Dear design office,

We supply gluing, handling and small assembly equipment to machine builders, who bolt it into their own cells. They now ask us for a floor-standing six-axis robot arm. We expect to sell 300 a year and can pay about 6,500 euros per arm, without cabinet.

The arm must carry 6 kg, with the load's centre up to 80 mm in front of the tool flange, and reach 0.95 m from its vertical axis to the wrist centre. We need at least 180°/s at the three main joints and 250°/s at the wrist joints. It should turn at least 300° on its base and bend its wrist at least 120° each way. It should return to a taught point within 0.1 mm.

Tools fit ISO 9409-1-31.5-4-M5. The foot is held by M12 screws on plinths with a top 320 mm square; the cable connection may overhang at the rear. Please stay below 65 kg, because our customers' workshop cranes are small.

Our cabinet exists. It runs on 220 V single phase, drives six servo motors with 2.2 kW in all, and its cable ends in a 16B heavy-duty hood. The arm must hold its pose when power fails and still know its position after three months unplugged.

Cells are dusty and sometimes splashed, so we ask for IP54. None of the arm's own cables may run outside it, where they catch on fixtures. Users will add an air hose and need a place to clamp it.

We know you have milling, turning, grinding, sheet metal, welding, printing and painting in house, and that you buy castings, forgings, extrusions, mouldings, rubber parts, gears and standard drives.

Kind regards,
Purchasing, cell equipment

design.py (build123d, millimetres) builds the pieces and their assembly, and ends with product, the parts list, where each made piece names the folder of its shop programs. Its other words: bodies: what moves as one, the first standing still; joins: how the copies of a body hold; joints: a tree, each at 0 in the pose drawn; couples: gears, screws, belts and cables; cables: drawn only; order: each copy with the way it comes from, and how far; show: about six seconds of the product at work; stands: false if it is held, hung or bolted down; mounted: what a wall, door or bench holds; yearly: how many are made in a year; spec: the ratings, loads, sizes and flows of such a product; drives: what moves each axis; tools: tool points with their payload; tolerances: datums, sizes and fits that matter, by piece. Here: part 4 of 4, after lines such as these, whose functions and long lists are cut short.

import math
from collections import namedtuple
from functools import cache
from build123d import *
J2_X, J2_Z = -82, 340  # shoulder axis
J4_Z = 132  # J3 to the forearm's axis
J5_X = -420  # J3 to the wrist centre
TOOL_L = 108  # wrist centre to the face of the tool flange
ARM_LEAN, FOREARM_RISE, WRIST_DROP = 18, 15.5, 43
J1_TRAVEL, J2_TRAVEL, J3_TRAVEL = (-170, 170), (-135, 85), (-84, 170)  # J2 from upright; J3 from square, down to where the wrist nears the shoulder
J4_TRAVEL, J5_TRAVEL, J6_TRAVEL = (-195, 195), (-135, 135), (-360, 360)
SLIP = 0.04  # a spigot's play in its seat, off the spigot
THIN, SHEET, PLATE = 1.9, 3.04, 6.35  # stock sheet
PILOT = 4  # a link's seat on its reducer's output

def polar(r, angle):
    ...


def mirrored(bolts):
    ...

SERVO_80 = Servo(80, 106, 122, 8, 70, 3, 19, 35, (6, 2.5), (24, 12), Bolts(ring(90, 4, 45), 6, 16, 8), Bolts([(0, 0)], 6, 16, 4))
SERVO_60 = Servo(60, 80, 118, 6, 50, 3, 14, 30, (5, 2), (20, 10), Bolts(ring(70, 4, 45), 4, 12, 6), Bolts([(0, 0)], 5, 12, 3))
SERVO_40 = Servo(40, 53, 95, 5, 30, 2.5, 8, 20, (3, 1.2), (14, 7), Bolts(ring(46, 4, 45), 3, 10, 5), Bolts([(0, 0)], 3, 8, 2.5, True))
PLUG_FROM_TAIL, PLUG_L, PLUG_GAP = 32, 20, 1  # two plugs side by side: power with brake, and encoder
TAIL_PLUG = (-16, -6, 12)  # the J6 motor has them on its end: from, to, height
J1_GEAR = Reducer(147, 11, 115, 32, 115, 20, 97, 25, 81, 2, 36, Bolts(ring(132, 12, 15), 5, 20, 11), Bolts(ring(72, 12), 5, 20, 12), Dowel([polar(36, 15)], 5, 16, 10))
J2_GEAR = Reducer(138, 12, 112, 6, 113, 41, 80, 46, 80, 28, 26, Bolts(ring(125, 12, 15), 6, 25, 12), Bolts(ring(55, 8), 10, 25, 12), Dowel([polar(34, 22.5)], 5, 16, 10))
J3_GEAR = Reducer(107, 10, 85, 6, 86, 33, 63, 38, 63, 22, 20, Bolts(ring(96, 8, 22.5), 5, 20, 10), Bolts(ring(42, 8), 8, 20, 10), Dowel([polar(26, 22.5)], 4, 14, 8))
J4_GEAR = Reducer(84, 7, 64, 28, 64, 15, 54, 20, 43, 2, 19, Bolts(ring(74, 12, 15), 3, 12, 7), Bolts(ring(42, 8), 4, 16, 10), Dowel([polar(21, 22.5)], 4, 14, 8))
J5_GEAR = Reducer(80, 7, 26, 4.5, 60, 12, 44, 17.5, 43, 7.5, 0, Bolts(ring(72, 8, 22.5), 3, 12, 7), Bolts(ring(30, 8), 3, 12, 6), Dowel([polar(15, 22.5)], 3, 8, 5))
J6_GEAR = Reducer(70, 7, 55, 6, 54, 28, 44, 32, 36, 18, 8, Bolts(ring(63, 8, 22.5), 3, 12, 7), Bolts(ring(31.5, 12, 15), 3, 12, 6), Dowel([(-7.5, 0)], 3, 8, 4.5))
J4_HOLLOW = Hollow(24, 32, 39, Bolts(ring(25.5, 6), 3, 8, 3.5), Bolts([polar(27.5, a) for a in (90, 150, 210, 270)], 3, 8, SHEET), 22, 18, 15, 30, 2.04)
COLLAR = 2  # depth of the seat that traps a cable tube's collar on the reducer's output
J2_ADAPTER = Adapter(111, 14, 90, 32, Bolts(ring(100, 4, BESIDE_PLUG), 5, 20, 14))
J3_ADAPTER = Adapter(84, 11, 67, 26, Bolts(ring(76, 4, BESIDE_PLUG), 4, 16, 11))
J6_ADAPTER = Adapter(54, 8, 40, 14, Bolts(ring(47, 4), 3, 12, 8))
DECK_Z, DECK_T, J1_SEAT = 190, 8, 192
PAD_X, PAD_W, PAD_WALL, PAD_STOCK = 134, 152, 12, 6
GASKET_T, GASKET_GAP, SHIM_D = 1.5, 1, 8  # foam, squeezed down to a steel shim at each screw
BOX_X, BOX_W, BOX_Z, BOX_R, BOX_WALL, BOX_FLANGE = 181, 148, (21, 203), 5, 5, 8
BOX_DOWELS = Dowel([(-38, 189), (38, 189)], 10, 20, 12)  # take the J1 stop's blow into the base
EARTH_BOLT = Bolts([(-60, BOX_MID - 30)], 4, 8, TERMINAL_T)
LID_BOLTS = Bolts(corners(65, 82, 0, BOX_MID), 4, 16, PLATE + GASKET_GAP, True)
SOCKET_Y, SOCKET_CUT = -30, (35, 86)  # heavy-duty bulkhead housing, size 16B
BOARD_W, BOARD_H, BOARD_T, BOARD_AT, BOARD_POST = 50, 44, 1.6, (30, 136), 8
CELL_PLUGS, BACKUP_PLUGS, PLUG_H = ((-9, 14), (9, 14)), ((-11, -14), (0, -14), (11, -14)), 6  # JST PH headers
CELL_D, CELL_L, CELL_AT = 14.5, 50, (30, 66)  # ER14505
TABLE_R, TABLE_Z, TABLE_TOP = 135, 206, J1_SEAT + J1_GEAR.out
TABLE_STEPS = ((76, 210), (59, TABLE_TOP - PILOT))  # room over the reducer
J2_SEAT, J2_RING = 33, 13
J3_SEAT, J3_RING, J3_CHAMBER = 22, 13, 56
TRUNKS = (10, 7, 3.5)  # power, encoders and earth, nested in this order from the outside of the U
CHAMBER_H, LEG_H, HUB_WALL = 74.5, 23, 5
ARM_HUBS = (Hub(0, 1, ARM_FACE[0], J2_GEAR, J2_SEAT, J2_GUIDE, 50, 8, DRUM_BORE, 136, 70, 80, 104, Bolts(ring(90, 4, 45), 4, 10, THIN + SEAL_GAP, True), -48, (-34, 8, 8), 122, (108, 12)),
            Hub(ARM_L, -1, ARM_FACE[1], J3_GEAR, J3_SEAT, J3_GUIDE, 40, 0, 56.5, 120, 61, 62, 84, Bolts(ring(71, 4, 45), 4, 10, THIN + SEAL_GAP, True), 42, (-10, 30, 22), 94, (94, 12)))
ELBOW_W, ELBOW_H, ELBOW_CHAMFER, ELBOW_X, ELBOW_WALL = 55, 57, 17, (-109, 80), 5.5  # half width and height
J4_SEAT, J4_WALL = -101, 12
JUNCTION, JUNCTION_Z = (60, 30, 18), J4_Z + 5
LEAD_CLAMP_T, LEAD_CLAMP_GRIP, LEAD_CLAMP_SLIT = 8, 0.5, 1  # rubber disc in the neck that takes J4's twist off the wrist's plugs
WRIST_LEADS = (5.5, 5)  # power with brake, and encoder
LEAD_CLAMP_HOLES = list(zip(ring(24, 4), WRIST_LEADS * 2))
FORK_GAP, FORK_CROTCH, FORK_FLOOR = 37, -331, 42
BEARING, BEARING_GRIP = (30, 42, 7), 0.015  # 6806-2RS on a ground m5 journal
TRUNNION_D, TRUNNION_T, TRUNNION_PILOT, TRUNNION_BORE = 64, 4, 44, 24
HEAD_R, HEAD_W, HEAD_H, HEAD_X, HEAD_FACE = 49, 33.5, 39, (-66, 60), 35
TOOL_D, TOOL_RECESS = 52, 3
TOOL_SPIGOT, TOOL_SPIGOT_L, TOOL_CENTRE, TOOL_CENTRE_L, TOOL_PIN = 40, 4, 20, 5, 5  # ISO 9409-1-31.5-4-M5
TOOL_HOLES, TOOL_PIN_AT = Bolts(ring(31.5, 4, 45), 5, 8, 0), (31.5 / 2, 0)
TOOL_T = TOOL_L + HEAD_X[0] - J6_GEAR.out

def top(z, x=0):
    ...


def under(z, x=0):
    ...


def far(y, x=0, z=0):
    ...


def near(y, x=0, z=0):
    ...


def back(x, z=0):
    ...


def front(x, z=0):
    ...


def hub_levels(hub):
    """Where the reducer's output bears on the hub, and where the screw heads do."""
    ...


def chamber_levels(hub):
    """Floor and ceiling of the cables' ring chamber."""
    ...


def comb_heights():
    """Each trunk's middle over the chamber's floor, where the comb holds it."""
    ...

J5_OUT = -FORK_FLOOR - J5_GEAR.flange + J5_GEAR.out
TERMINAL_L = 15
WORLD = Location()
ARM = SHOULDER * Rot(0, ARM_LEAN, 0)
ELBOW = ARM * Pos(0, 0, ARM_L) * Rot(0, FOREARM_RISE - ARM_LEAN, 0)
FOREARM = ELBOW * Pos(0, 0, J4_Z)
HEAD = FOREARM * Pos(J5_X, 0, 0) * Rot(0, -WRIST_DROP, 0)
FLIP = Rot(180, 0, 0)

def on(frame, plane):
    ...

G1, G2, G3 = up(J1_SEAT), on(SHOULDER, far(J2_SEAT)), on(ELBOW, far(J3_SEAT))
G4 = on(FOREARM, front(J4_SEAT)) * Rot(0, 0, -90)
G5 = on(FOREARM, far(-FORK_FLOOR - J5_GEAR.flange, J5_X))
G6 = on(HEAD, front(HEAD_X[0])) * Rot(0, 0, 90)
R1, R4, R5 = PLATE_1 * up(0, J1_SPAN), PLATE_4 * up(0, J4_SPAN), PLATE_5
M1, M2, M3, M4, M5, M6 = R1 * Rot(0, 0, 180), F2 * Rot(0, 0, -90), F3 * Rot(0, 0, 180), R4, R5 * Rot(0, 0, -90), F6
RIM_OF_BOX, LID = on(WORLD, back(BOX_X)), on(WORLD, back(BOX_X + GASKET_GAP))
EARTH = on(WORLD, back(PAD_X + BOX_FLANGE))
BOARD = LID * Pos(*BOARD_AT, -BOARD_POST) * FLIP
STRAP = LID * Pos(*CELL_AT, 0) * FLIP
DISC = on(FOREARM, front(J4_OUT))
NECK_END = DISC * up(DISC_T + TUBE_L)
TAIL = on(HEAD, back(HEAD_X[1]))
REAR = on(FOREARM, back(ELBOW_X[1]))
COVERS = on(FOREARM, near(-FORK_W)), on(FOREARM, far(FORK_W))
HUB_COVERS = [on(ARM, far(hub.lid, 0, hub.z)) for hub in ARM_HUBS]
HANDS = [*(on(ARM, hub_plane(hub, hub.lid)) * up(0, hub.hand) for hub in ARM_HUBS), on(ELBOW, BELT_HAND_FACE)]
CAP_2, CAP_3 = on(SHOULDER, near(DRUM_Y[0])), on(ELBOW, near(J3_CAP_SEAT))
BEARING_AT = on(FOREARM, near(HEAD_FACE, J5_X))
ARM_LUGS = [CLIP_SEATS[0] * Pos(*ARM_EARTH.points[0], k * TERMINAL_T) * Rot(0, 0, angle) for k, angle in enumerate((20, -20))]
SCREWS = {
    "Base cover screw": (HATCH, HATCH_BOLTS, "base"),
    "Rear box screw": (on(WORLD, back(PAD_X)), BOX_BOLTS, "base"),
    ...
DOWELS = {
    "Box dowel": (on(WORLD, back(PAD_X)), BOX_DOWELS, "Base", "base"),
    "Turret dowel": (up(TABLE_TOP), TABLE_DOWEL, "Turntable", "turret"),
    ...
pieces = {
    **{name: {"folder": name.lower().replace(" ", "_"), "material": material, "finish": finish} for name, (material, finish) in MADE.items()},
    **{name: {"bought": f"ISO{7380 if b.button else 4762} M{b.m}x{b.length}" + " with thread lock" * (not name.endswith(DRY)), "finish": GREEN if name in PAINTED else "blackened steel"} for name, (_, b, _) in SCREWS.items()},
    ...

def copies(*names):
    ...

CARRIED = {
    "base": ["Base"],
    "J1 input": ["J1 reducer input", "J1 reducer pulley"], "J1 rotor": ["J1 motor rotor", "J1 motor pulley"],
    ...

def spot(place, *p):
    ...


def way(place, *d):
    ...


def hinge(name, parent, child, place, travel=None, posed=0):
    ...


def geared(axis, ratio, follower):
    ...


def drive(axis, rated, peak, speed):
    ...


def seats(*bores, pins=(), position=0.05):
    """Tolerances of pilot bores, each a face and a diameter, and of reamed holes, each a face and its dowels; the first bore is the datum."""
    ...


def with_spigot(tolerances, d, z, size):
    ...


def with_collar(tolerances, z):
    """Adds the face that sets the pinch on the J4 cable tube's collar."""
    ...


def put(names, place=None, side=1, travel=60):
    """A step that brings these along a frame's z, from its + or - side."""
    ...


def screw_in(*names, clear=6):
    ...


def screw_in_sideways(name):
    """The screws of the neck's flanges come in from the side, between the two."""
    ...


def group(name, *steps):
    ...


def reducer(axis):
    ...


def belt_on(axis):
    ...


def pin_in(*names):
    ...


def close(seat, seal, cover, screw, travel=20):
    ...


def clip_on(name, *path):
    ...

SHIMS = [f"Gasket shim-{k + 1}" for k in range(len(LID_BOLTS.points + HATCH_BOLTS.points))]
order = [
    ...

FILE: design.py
    group("support", put("Trunnion"), put(["J5 bearing inner ring", "J5 bearing outer ring"], BEARING_AT, 1, 20)),
    group("neck", put("Forearm neck"), put("Lead clamp", DISC, 1, 20)), group("head", put("Wrist head"), *pin_in("J5 output dowel")), group("tool flange", put("Tool flange"), *pin_in("J6 output dowel")),
    group("forearm", put("Fork"), put("Neck dowel-2", DISC, -1, 20), put("@neck", DISC, -1, 20), *screw_in_sideways("Fork screw"),
          put("@head", DISC, 1, 140), put(reducer("J5"), G5, -1, 40), *screw_in("J5 flange screw", "J5 output screw"), put("@support", G5, 1, 40), *screw_in("Trunnion screw"),
          put("J5 reducer pulley", G5, -1, 30), *screw_in("J5 input screw"), put("@J5 motor unit", G5, -1, 120), *screw_in("J5 plate screw"), belt_on("J5"),
          put("@J6 drive", G6, 1, 140), *screw_in("J6 flange screw"), put("@tool flange", G6, 1, 20), *screw_in("Tool flange screw"), *clip_on("Fork clip"), *clip_on("Wrist clip")),
    put("@forearm", G4, 1, 40), *screw_in_sideways("Neck screw"), put("Earth lug", EARTH), *screw_in("Earth screw"),
    group("junction", put("Harness bracket"), put("Junction block", REAR, -1, 70), *screw_in("Junction screw"), *clip_on("Elbow clip")), put("@junction", REAR, 1, 70), *screw_in("Bracket screw"),
    *close(TAIL, "Tail gasket", "Tail cover", "Tail cover screw"),
    *close(COVERS[0], "Side gasket-1", "Side cover-1", "Belt cover screw", 30), *close(COVERS[1], "Side gasket-2", "Side cover-2", "Cable cover screw", 30),
    *close(REAR, "Elbow gasket", "Elbow cover", "Elbow cover screw", 40),
    *close(CAP_3, "J3 cap gasket", "J3 cap", "J3 cap screw", 80), *close(CAP_2, "J2 cap gasket", "J2 cap", "J2 cap screw", 60),
    put("Warning label-1", CAP_2, 1, 20), put("Warning label-2", CAP_3, 1, 20),
    *close(HUB_COVERS[0], "Shoulder hub gasket", "Shoulder hub cover", "Shoulder cover screw"), *close(HUB_COVERS[1], "Elbow hub gasket", "Elbow hub cover", "Hub cover screw"),
    *[step for k, seat in enumerate(HANDS, 1) for step in close(seat, f"Hand gasket-{k}", f"Hand cover-{k}", f"J{k + 1} hand cover screw")],
    group("lid", put("Connector plate"), put(["Main connector", "Connector lever"], LID, 1, 30), *screw_in("Connector screw", clear=55), put("Board standoff", LID, -1, 20), put("Battery board", LID, -1, 20),
          *screw_in("Board screw"), put("Encoder battery-1", LID, -1, 20), put("Encoder battery-2", LID, -1, 20), put("Battery strap", LID, -1, 30), *screw_in("Strap screw")),
    put("Lid gasket", LID, 1, 10), put(SHIMS[:len(LID_BOLTS.points)], LID, 1, 10), put("@lid", LID, 1, 40), *screw_in("Connector plate screw"),
    put("Base gasket", G1, -1, 20), put(SHIMS[len(LID_BOLTS.points):], G1, -1, 20), put("Base cover", G1, -1, 20), *screw_in("Base cover screw"),
]

# ---------------------------------------------------------------- harness
def cable(d, finish, *corners):
    """Straight runs from corner to corner, each (body, point), joined by the widest bends that fit."""
    bodies, points = [c[0] for c in corners], [c[1] for c in corners]
    runs = [b - a for a, b in zip(points, points[1:])]
    turns = [0, *(math.tan(math.radians(a.get_angle(b)) / 2) for a, b in zip(runs, runs[1:])), 0]
    radii = [min(run.length / (a + b + 1e-9), 10 * d) for run, a, b in zip(runs, turns, turns[1:])]
    marks = [(bodies[0], points[0], runs[0])]
    for k in range(1, len(runs)):
        reach = min(radii[k - 1], radii[k]) * turns[k]
        marks += [(bodies[k], points[k] + run.normalized() * side * reach, run) for run, side in ((runs[k - 1], -1), (runs[k], 1))]
    marks.append((bodies[-1], points[-1], runs[-1]))
    marks = [m for m, after in zip(marks, marks[1:]) if (m[1] - after[1]).length > 1] + marks[-1:]
    return {"d": d, "finish": finish, "through": [[body, [round(v, 2) for v in p], [round(v, 3) for v in run.normalized()]] for body, p, run in marks]}


def via(body, frame, *points):
    return [(body, (frame * Pos(*p)).position) for p in points]


def laced(run, offset):
    """The corners of a cable that is laced into a bundle, this far off its middle at the start."""
    ways, corners = [(b - a).normalized() for (_, a), (_, b) in zip(run, run[1:])], []
    for (body, p), before, after in zip(run, ways[:1] + ways, ways + ways[-1:]):
        offset = offset - before * (offset.dot(before + after) / (1 + before.dot(after)))
        corners.append((body, p + offset))
    return corners


def plug(body, motor, servo, end=0):
    """Between a motor's two plugs: on their back, or at their front or rear end."""
    half, (_, proud), z = servo.square / 2, servo.plug, PLUG_FROM_TAIL - servo.length
    return via(body, motor, (0, half + proud / 2 + 0.5, z + end * PLUG_L / 2) if end else (0, half + proud, z))[0]


def pair(sizes, motor, *run, side=1):
    """A motor's power and encoder leads, side by side from its plugs."""
    return [laced(run, Vector(*way(motor, 1, 0, 0)) * (k * (d + PLUG_GAP) / 2)) for k, d in zip((side, -side), sizes)]


def joined(starts, ends):
    return [[*start, *end[::-1]] for start, end in zip(starts, ends)]


LOOP_STEP, LOOP_SPARE, LOOP_OVAL = 12, 3, 1.06  # degrees from corner to corner, and left of the arm's leg at the end of travel


def rolling_loop(k, hub, body, seat, now, last):
    """A trunk from the comb along the chamber's floor, through the U and back under the ceiling. The arm points to now, and to last at the end of its travel."""
    guide, (floor, ceiling), sense = hub.guide, [y - hub.seat for y in chamber_levels(hub)], math.copysign(1, hub.exit)
    lift, bend = sum(TRUNKS[:k]) + TRUNKS[k] / 2, (now + last) / 2 + hub.exit + sense * LOOP_SPARE
    r, wide = CHAMBER_H / 2 - lift, guide.mid / math.cos(math.radians(LOOP_STEP / 2))

    def leg(start, height):
        count = round(abs(bend - start) / LOOP_STEP)
        return [(start + (bend - start) * n / count, height) for n in range(count)]

    still = [(guide.comb + sense * n * LOOP_STEP, floor + comb_heights()[k]) for n in (-1, 0, 1)] + leg(guide.comb + sense * 2 * LOOP_STEP, floor + lift)
    u = [(bend + sense * math.degrees(LOOP_OVAL * out / guide.mid), floor + CHAMBER_H / 2 + rise) for out, rise in (polar(r, a) for a in range(-90, 91, 15))]
    halves = (body, still + u[:7]), ("upper arm", u[7:] + leg(now + hub.exit, ceiling - lift)[::-1])
    return [corner for carrier, points in halves for corner in via(carrier, seat, *[(*polar(wide, angle), z) for angle, z in points])]


def j2_loop(k):
    return rolling_loop(k, ARM_HUBS[0], "turret", G2, ARM_LEAN - 90, J2_TRAVEL[0] - 90)


def j3_loop(k):
    return rolling_loop(k, ARM_HUBS[1], "elbow", G3, 90 + ARM_LEAN - FOREARM_RISE, 90 - J3_TRAVEL[0])[::-1]


POLES_X, POLES_Y, JUNCTION_X = BOX_X + GASKET_GAP + PLATE - 14, (SOCKET_Y - 9, SOCKET_Y + 9), ELBOW_X[1] - JUNCTION[2]
BIG_LEADS, J3_LEADS, THIN_LEAD = (8, 5.5), (7, 5.5), 2
# Five cables hang in a bight that lets the lid come off, pass the base's clip, and twist with J1 in a wide loop and up its tube.
RISER = [*via("base", WORLD, (65, -65, 17), (34, -77, 125), (-44, -53, 115), (-85, -11, 78), (-47, 16, 16), (1, 4, 56), (0, 0, 150)), *via("turret", WORLD, (0, 0, 241))]


def up_from_pole(z, bend, offset):
    return [*via("base", WORLD, (POLES_X, POLES_Y[0], z), (POLES_X - 36, POLES_Y[0], z), bend), *laced(RISER, Vector(offset))]


POWER_TRUNK = [*up_from_pole(121, (106, -50, 107), (0, 5)), *via("turret", WORLD, (-7, 49, 272), (-5, 56, 326), (-12, 62, 364)), *j2_loop(0),
               *via("upper arm", ARM, (1, 118, 76), (-11, 124, 135), (-2, 91, 295), (1, 107, 327), (3, 103, 361)), *j3_loop(0),
               *via("elbow", ELBOW, (47, 47, 38), (-21, 28, 95), (-32, 29, 158), (15, 5, 148), (JUNCTION_X, 5, 144))]
ENCODER_TRUNK = [*up_from_pole(136, (102, -60, 121), (4, -4)), *via("turret", WORLD, (16, 53, 267), (-19, 68, 325), (-13, 69, 363)), *j2_loop(1),
                 *via("upper arm", ARM, (-4, 110, 88), (-2, 118, 136), (8, 92, 295), (11, 109, 325), (9, 94, 369)), *j3_loop(1),
                 *via("elbow", ELBOW, (47, 54, 23), (18, 48, 47), (-36, 32, 82), (-39, 28, 170), (13, -4, 150), (JUNCTION_X, -3, 149))]
EARTH_LEADS = [
    [*via("base", WORLD, (POLES_X, POLES_Y[1], 78), (154, POLES_Y[1], 78), (154, -10, 34), (160, -56, 34), (176, -62, 60), (174, -60, 88)), *via("base", EARTH * Pos(*EARTH_BOLT.points[0]), (0, 5.9, 14))],
    [*up_from_pole(148, (98, -56, 132), (7, 2)), *via("turret", WORLD, (16, 58, 259), (-5, 69, 326), (-15, 74, 366)), *j2_loop(2),
     *via("upper arm", ARM, (-7, 106, 75), (-1, 119, 95), (4, 116, 127), (-1, 101, 184), (29, 110, 184)), *via("upper arm", ARM_LUGS[0], (TERMINAL_L, 0, 2))],
    [*via("upper arm", ARM_LUGS[1], (TERMINAL_L, 0, 2), (TERMINAL_L + 10, 0, 2)), *via("upper arm", ARM, (13, 109, 185), (5, 84, 295), (9, 106, 330), (1, 91, 355)), *j3_loop(2),
     *via("elbow", ELBOW, (46, 60, 25), (22, 55, 45), (-1, 48, 54), (-20, 43, 83), (-20, 29, 148), (15, 8, 137), (JUNCTION_X, 8, 137))]]
J1_PAIR = pair(BIG_LEADS, M1, plug("base", M1, SERVO_80, 1),
               *via("base", WORLD, (73, -44, 84), (17, -48, 100), (22, 53, 86), (72, 76, 31), (112, 57, 96), (132, POLES_Y[1], 97), (POLES_X, POLES_Y[1], 97)))
J2_PAIR = joined((up_from_pole(102, (106, -57, 89), (-4, -4)), up_from_pole(90, (107, -49, 78), (-8, 2))),
                 pair(BIG_LEADS, M2, plug("turret", M2, SERVO_80, 1), *via("turret", WORLD, (-30, -24, 340), (-10, 12, 348), (-9, 9, 285))))
J3_PAIR = pair(J3_LEADS, M3, plug("elbow", M3, SERVO_60, 1), *via("elbow", ELBOW, (25, -19, 25), (12, -24, 54), (0, -32, 80), (-5, -33, 130), (40, -19, 132), (JUNCTION_X, -15, 132)))
J4_PAIR = pair(WRIST_LEADS, M4, plug("elbow", M4, SERVO_40, -1), *via("elbow", ELBOW, (42, -24, 93), (JUNCTION_X + 9, -10, 95), (JUNCTION_X + 9, -10, JUNCTION_Z - JUNCTION[1] / 2)))
# The wrist's four leads twist with J4 between the elbow's clip and the clamp in the neck.
TWIST_RUN = [*via("elbow", FOREARM, (JUNCTION_X, -4, 6), (22, -4, 6), (-5, -12, -3), (-32, 0, 0), (-60, 0, 0)), *via("forearm", FOREARM, (-140, 0, 0))]
THROUGH_NECK = [[*laced(TWIST_RUN, Vector(*way(NECK_END, u, v, 0)) / 3), *via("forearm", NECK_END, *[(u, v, k * LEAD_CLAMP_T) for k in (-3, -1, 0, 1)])] for (u, v), _ in LEAD_CLAMP_HOLES]
J5_PAIR = joined(THROUGH_NECK[2:], pair(WRIST_LEADS, M5, plug("forearm", M5, SERVO_40), *via("forearm", FOREARM, (-246, 21, 0)), side=-1))
# The J6 leads coil and uncoil with J5 in one turn round the trunnion's mouth, between the fork's clip and the wrist's.
J6_PAIR = joined(THROUGH_NECK[:2], pair(
    WRIST_LEADS, M6, *via("wrist", HEAD, (50, TAIL_PLUG[1], 0), (50, 7, 0), (50, 24, 0), (-6, 24, 0), (-5, 61, 7)),
    *via("forearm", FOREARM, (-393, 68, 21), (-384, 53, -22), (-440, 55, -31), (-448, 55, 22), (-400, 52, 24), (-365, 49, 12), (-322, 50, 12), (-296, 48, 24), (-262, 12, 26))))


def cell_lead(k):
    x, _ = CELL_PLUGS[k > 0]
    return [*via("base", STRAP, (k * 12, -CELL_L / 2, 4), (k * 12, -CELL_L / 2 - 10, 4), (x, -44, 30)), *via("base", BOARD, (x, CELL_PLUGS[0][1], 20), (x, CELL_PLUGS[0][1], BOARD_T + PLUG_H))]


def backup_lead(k, d, pole, *points):
    """From a header of the battery board into the sleeve of an encoder lead, just behind its pole."""
    header = via("base", BOARD, *[(*BACKUP_PLUGS[k], BOARD_T + PLUG_H + z) for z in (0, 12)])
    return [*header, *via("base", WORLD, *points), ("base", pole[1] + Vector(-8, d / 2, 0))]


BACKUP_LEADS = [backup_lead(0, TRUNKS[1], ENCODER_TRUNK[0], (156, -1, 141)), backup_lead(1, BIG_LEADS[1], J1_PAIR[1][-1], (154, 16, 113), (156, 10, 111)),
                backup_lead(2, BIG_LEADS[1], J2_PAIR[1][0], (148, 41, 110), (151, -4, 85), (160, -22, 88))]
MOTOR_LEADS = ((BIG_LEADS, J1_PAIR), (BIG_LEADS, J2_PAIR), (J3_LEADS, J3_PAIR), (WRIST_LEADS, J4_PAIR), (WRIST_LEADS, J5_PAIR), (WRIST_LEADS, J6_PAIR))

# The controller stands in its own cabinet and is left out. All of this comes in through the main connector.
# Every cable is loose thin-wall ETFE flexing cores (600 V, 150 C) in a screen and a braided sleeve; power and signals never share one.
#   Motor power: six AC servo drivers on 220 V, 2.2 kW. Rated and peak A: J1 and J2 4 and 12, J3 2.6 and 7.8, J4 to J6 0.9 and 2.7.
#     J1 and J2: an 8 mm lead each, 4 x 0.75 mm2 and a brake pair of 0.5. J3 to J6: the 10 mm trunk to the junction block, 20 x 0.5 mm2 (cores of 1.5 mm) for 12 phases and 8 brake wires.
#     From the block, J3: a 7 mm lead, 6 x 0.5 mm2. J4, J5 and J6: a 5.5 mm lead each, 6 x 0.25 mm2 (cores of 1.2 mm).
#   Brakes: 24 V, 2.2 A from the cabinet's supply, one relay output for each axis, in the power leads. They close when the power is off.
#   Encoders: 5 V, 0.15 A each, and a serial pair to each driver. Each has a lead of 5 or 5.5 mm with three pairs of 0.14 mm2: supply, data and backup.
#     J3 to J6 share the 7 mm trunk to the junction block, with six pairs: supply of 0.5 mm2, and backup and four for data of 0.14.
#   Encoder backup: two 3.6 V cells, each through a diode and both through a fuse on the battery board, 0.3 mA. The backup pairs of the J1 lead, the J2 lead
#     and the trunk leave their sleeves in the rear box and plug into the board's three headers, so the turn counts are kept with the cabinet unplugged.
#   Protective earth: 2.5 mm2 from the connector to a screw in the rear box; 2.5 mm2 from the connector to a screw in the upper arm and on to the junction block;
#     and a core in each motor's power lead, which also earths the link that the motor is bolted to.
#   Stop: the buttons on cabinet and pendant open two channels that drop the drivers' contactor and the brake supply.
cables = [
    cable(TRUNKS[0], "orange rubber", *POWER_TRUNK), cable(TRUNKS[1], "green rubber", *ENCODER_TRUNK), *[cable(TRUNKS[2], "yellow plastic", *lead) for lead in EARTH_LEADS],
    *[cable(d, finish, *lead) for sizes, leads in MOTOR_LEADS for d, finish, lead in zip(sizes, ("orange rubber", "green rubber"), leads)],
    *[cable(THIN_LEAD, "red plastic", *lead) for lead in (*BACKUP_LEADS, cell_lead(-1), cell_lead(1))],
]

# The spigoted flanges, and the rear box on its pad, are bolted metal to metal over a wipe of flange sealant, which holds nothing
product = {
    "name": "Six-axis industrial robot arm, 6 kg payload, 0.95 m reach",
    "yearly": 300,
    "pieces": pieces,
    "bodies": {body: copies(*names, *[n for n, entry in (SCREWS | DOWELS).items() if entry[-1] == body]) for body, names in CARRIED.items()},
    "joins": [*[[c, f"{block}-1", "glue"] for buffer, block in (("Stop pad", "Stop block"), ("J2 buffer", "J2 stop bar"), ("J3 buffer", "J3 stop block")) for c in copies(buffer)],
              *[[c, f"{piece}-1", "press"] for name, (_, _, piece, _) in DOWELS.items() for c in copies(name)],
              ["J5 bearing inner ring-1", "Trunnion-1", "press"], ["Neck dowel-1", "J4 output disc-1", "press"], ["Neck dowel-2", "Fork-1", "press"], ["Lead clamp-1", "Forearm neck-1", "press"],
              *[[c, "Base-1", "snap"] for c in copies("Hole plug")], ["J2 felt seal-1", "Turret-1", "glue"], ["J3 felt seal-1", "Elbow housing-1", "glue"],
              ["Warning label-1", "J2 cap-1", "glue"], ["Warning label-2", "J3 cap-1", "glue"]],
    "joints": [
        hinge("J1", "base", "turret", G1, J1_TRAVEL), hinge("J2", "turret", "upper arm", G2, J2_TRAVEL, ARM_LEAN),
        hinge("J3", "upper arm", "elbow", G3, J3_TRAVEL, FOREARM_RISE - ARM_LEAN), hinge("J4", "elbow", "forearm", G4, J4_TRAVEL),
        hinge("J5", "forearm", "wrist", on(HEAD, far(0)), J5_TRAVEL, -WRIST_DROP), hinge("J6", "wrist", "flange", G6, J6_TRAVEL),
        hinge("J1 input", "base", "J1 input", G1), hinge("J1 rotor", "base", "J1 rotor", R1), hinge("J2 rotor", "turret", "J2 rotor", G2), hinge("J3 rotor", "elbow", "J3 rotor", G3 * FLIP),
        hinge("J4 input", "elbow", "J4 input", G4), hinge("J4 rotor", "elbow", "J4 rotor", R4), hinge("J5 input", "forearm", "J5 input", G5), hinge("J5 rotor", "forearm", "J5 rotor", R5 * FLIP),
        hinge("J6 rotor", "wrist", "J6 rotor", G6)],
    "couples": [
        geared("J1", 80, "input"), geared("J2", 120, "rotor"), geared("J3", 80, "rotor"), geared("J4", 50, "input"), geared("J5", 80, "input"), geared("J6", 50, "rotor"),
        {"follows": "J1 rotor", "drive": "J1 input", "between": ["J1 motor pulley-1", "J1 reducer pulley-1"], "belt": "J1 belt-1"},
        {"follows": "J4 rotor", "drive": "J4 input", "between": ["J4 motor pulley-1", "J4 reducer pulley-1"], "belt": "J4 belt-1"},
        {"follows": "J5 rotor", "drive": "J5 input", "between": ["J5 motor pulley-1", "J5 reducer pulley-1"], "belt": "J5 belt-1"}],
    # Rated torques hold to the motors' 3000 rpm; the top speeds, for 3600 to 5000 rpm, are reached with less.
    "drives": [drive("J1", 118, 300, 240), drive("J2", 200, 430, 210), drive("J3", 75, 175, 270), drive("J4", 15, 34, 375), drive("J5", 15, 29, 300), drive("J6", 7, 23, 600)],
    "tools": [{"on": "Tool flange-1", "at": spot(HEAD, -TOOL_L, 0, 0), "payload_kg": 6}],
    "cables": cables,
    "order": order,
    "show": [
        {"move": {"J2": -55, "J3": -5, "J5": -5}, "seconds": 1.2},
        {"move": {"J2": -70, "J3": -10, "J5": 15, "J6": 90}, "seconds": 0.6},
        {"move": {"J1": 100, "J2": -20, "J3": 25, "J4": 90, "J5": -30, "J6": 0}, "seconds": 1.3},
        {"move": {"J1": -80, "J2": -60, "J3": 10, "J4": 0, "J5": -20, "J6": -270}, "seconds": 1.7},
        {"move": {"J1": 0, "J2": 0, "J3": 0, "J4": 0, "J5": 0, "J6": 0}, "seconds": 1.2}],
    "tolerances": {
        "Base": seats((top(J1_SEAT), J1_GEAR.rear_d), pins=[(back(PAD_X), BOX_DOWELS)]),
        "Turntable": seats((under(TABLE_STEPS[1][1]), J1_GEAR.out_d), pins=[(under(TABLE_TOP), mirrored(J1_GEAR.pin))]),
        "Turret": seats((far(J2_SEAT, J2_X, J2_Z), J2_GEAR.rear_d)),
        "Upper arm": seats(*[(near(hub_levels(hub)[0] - PILOT, 0, hub.z), hub.gear.out_d) for hub in ARM_HUBS], pins=[(near(hub_levels(hub)[0], 0, hub.z), mirrored(hub.gear.pin)) for hub in ARM_HUBS]),
        "Elbow housing": seats((far(J3_SEAT), J3_GEAR.rear_d), (front(J4_SEAT, J4_Z), J4_GEAR.rear_d), position=0.1),
        "J4 output disc": with_collar(seats((under(-PILOT), J4_GEAR.out_d), pins=[(under(0), mirrored(J4_GEAR.pin))]), COLLAR),
        "J4 cable tube": with_collar({"general": "ISO 2768-mK", "datums": [[J4_HOLLOW.collar / 2 - 1, 0, 0]], "features": []}, J4_HOLLOW.collar_t),
        "Fork": seats((near(-FORK_FLOOR, J5_X), J5_GEAR.front_d), (far(FORK_FLOOR, J5_X), TRUNNION_PILOT), position=0.02),
        "Wrist head": seats((near(-HEAD_FACE), J5_GEAR.out_d), (far(HEAD_FACE), BEARING[1]), (front(HEAD_X[0]), J6_GEAR.rear_d), pins=[(near(J5_OUT), mirrored(J5_GEAR.pin))], position=0.04),
        "Tool flange": with_spigot(seats((under(-TOOL_RECESS), J6_GEAR.out_d), (top(TOOL_T), TOOL_CENTRE), (top(TOOL_T, TOOL_PIN_AT[0]), TOOL_PIN), pins=[(under(0), mirrored(J6_GEAR.pin))]),
                                   TOOL_SPIGOT, TOOL_T - 2, "h8"),
        **{f"{axis} motor flange": with_spigot(seats((under(0), servo.pilot)), adapter.spigot - SLIP, adapter.t + 0.5, "js7")
           for axis, adapter, servo in (("J2", J2_ADAPTER, SERVO_80), ("J3", J3_ADAPTER, SERVO_60), ("J6", J6_ADAPTER, SERVO_40))}},
    "stands": False,
    "mounted": ["Base-1"],
    "spec": {"grams": 55000, "volts": 220, "watts": 2200, "ip": 54},
}
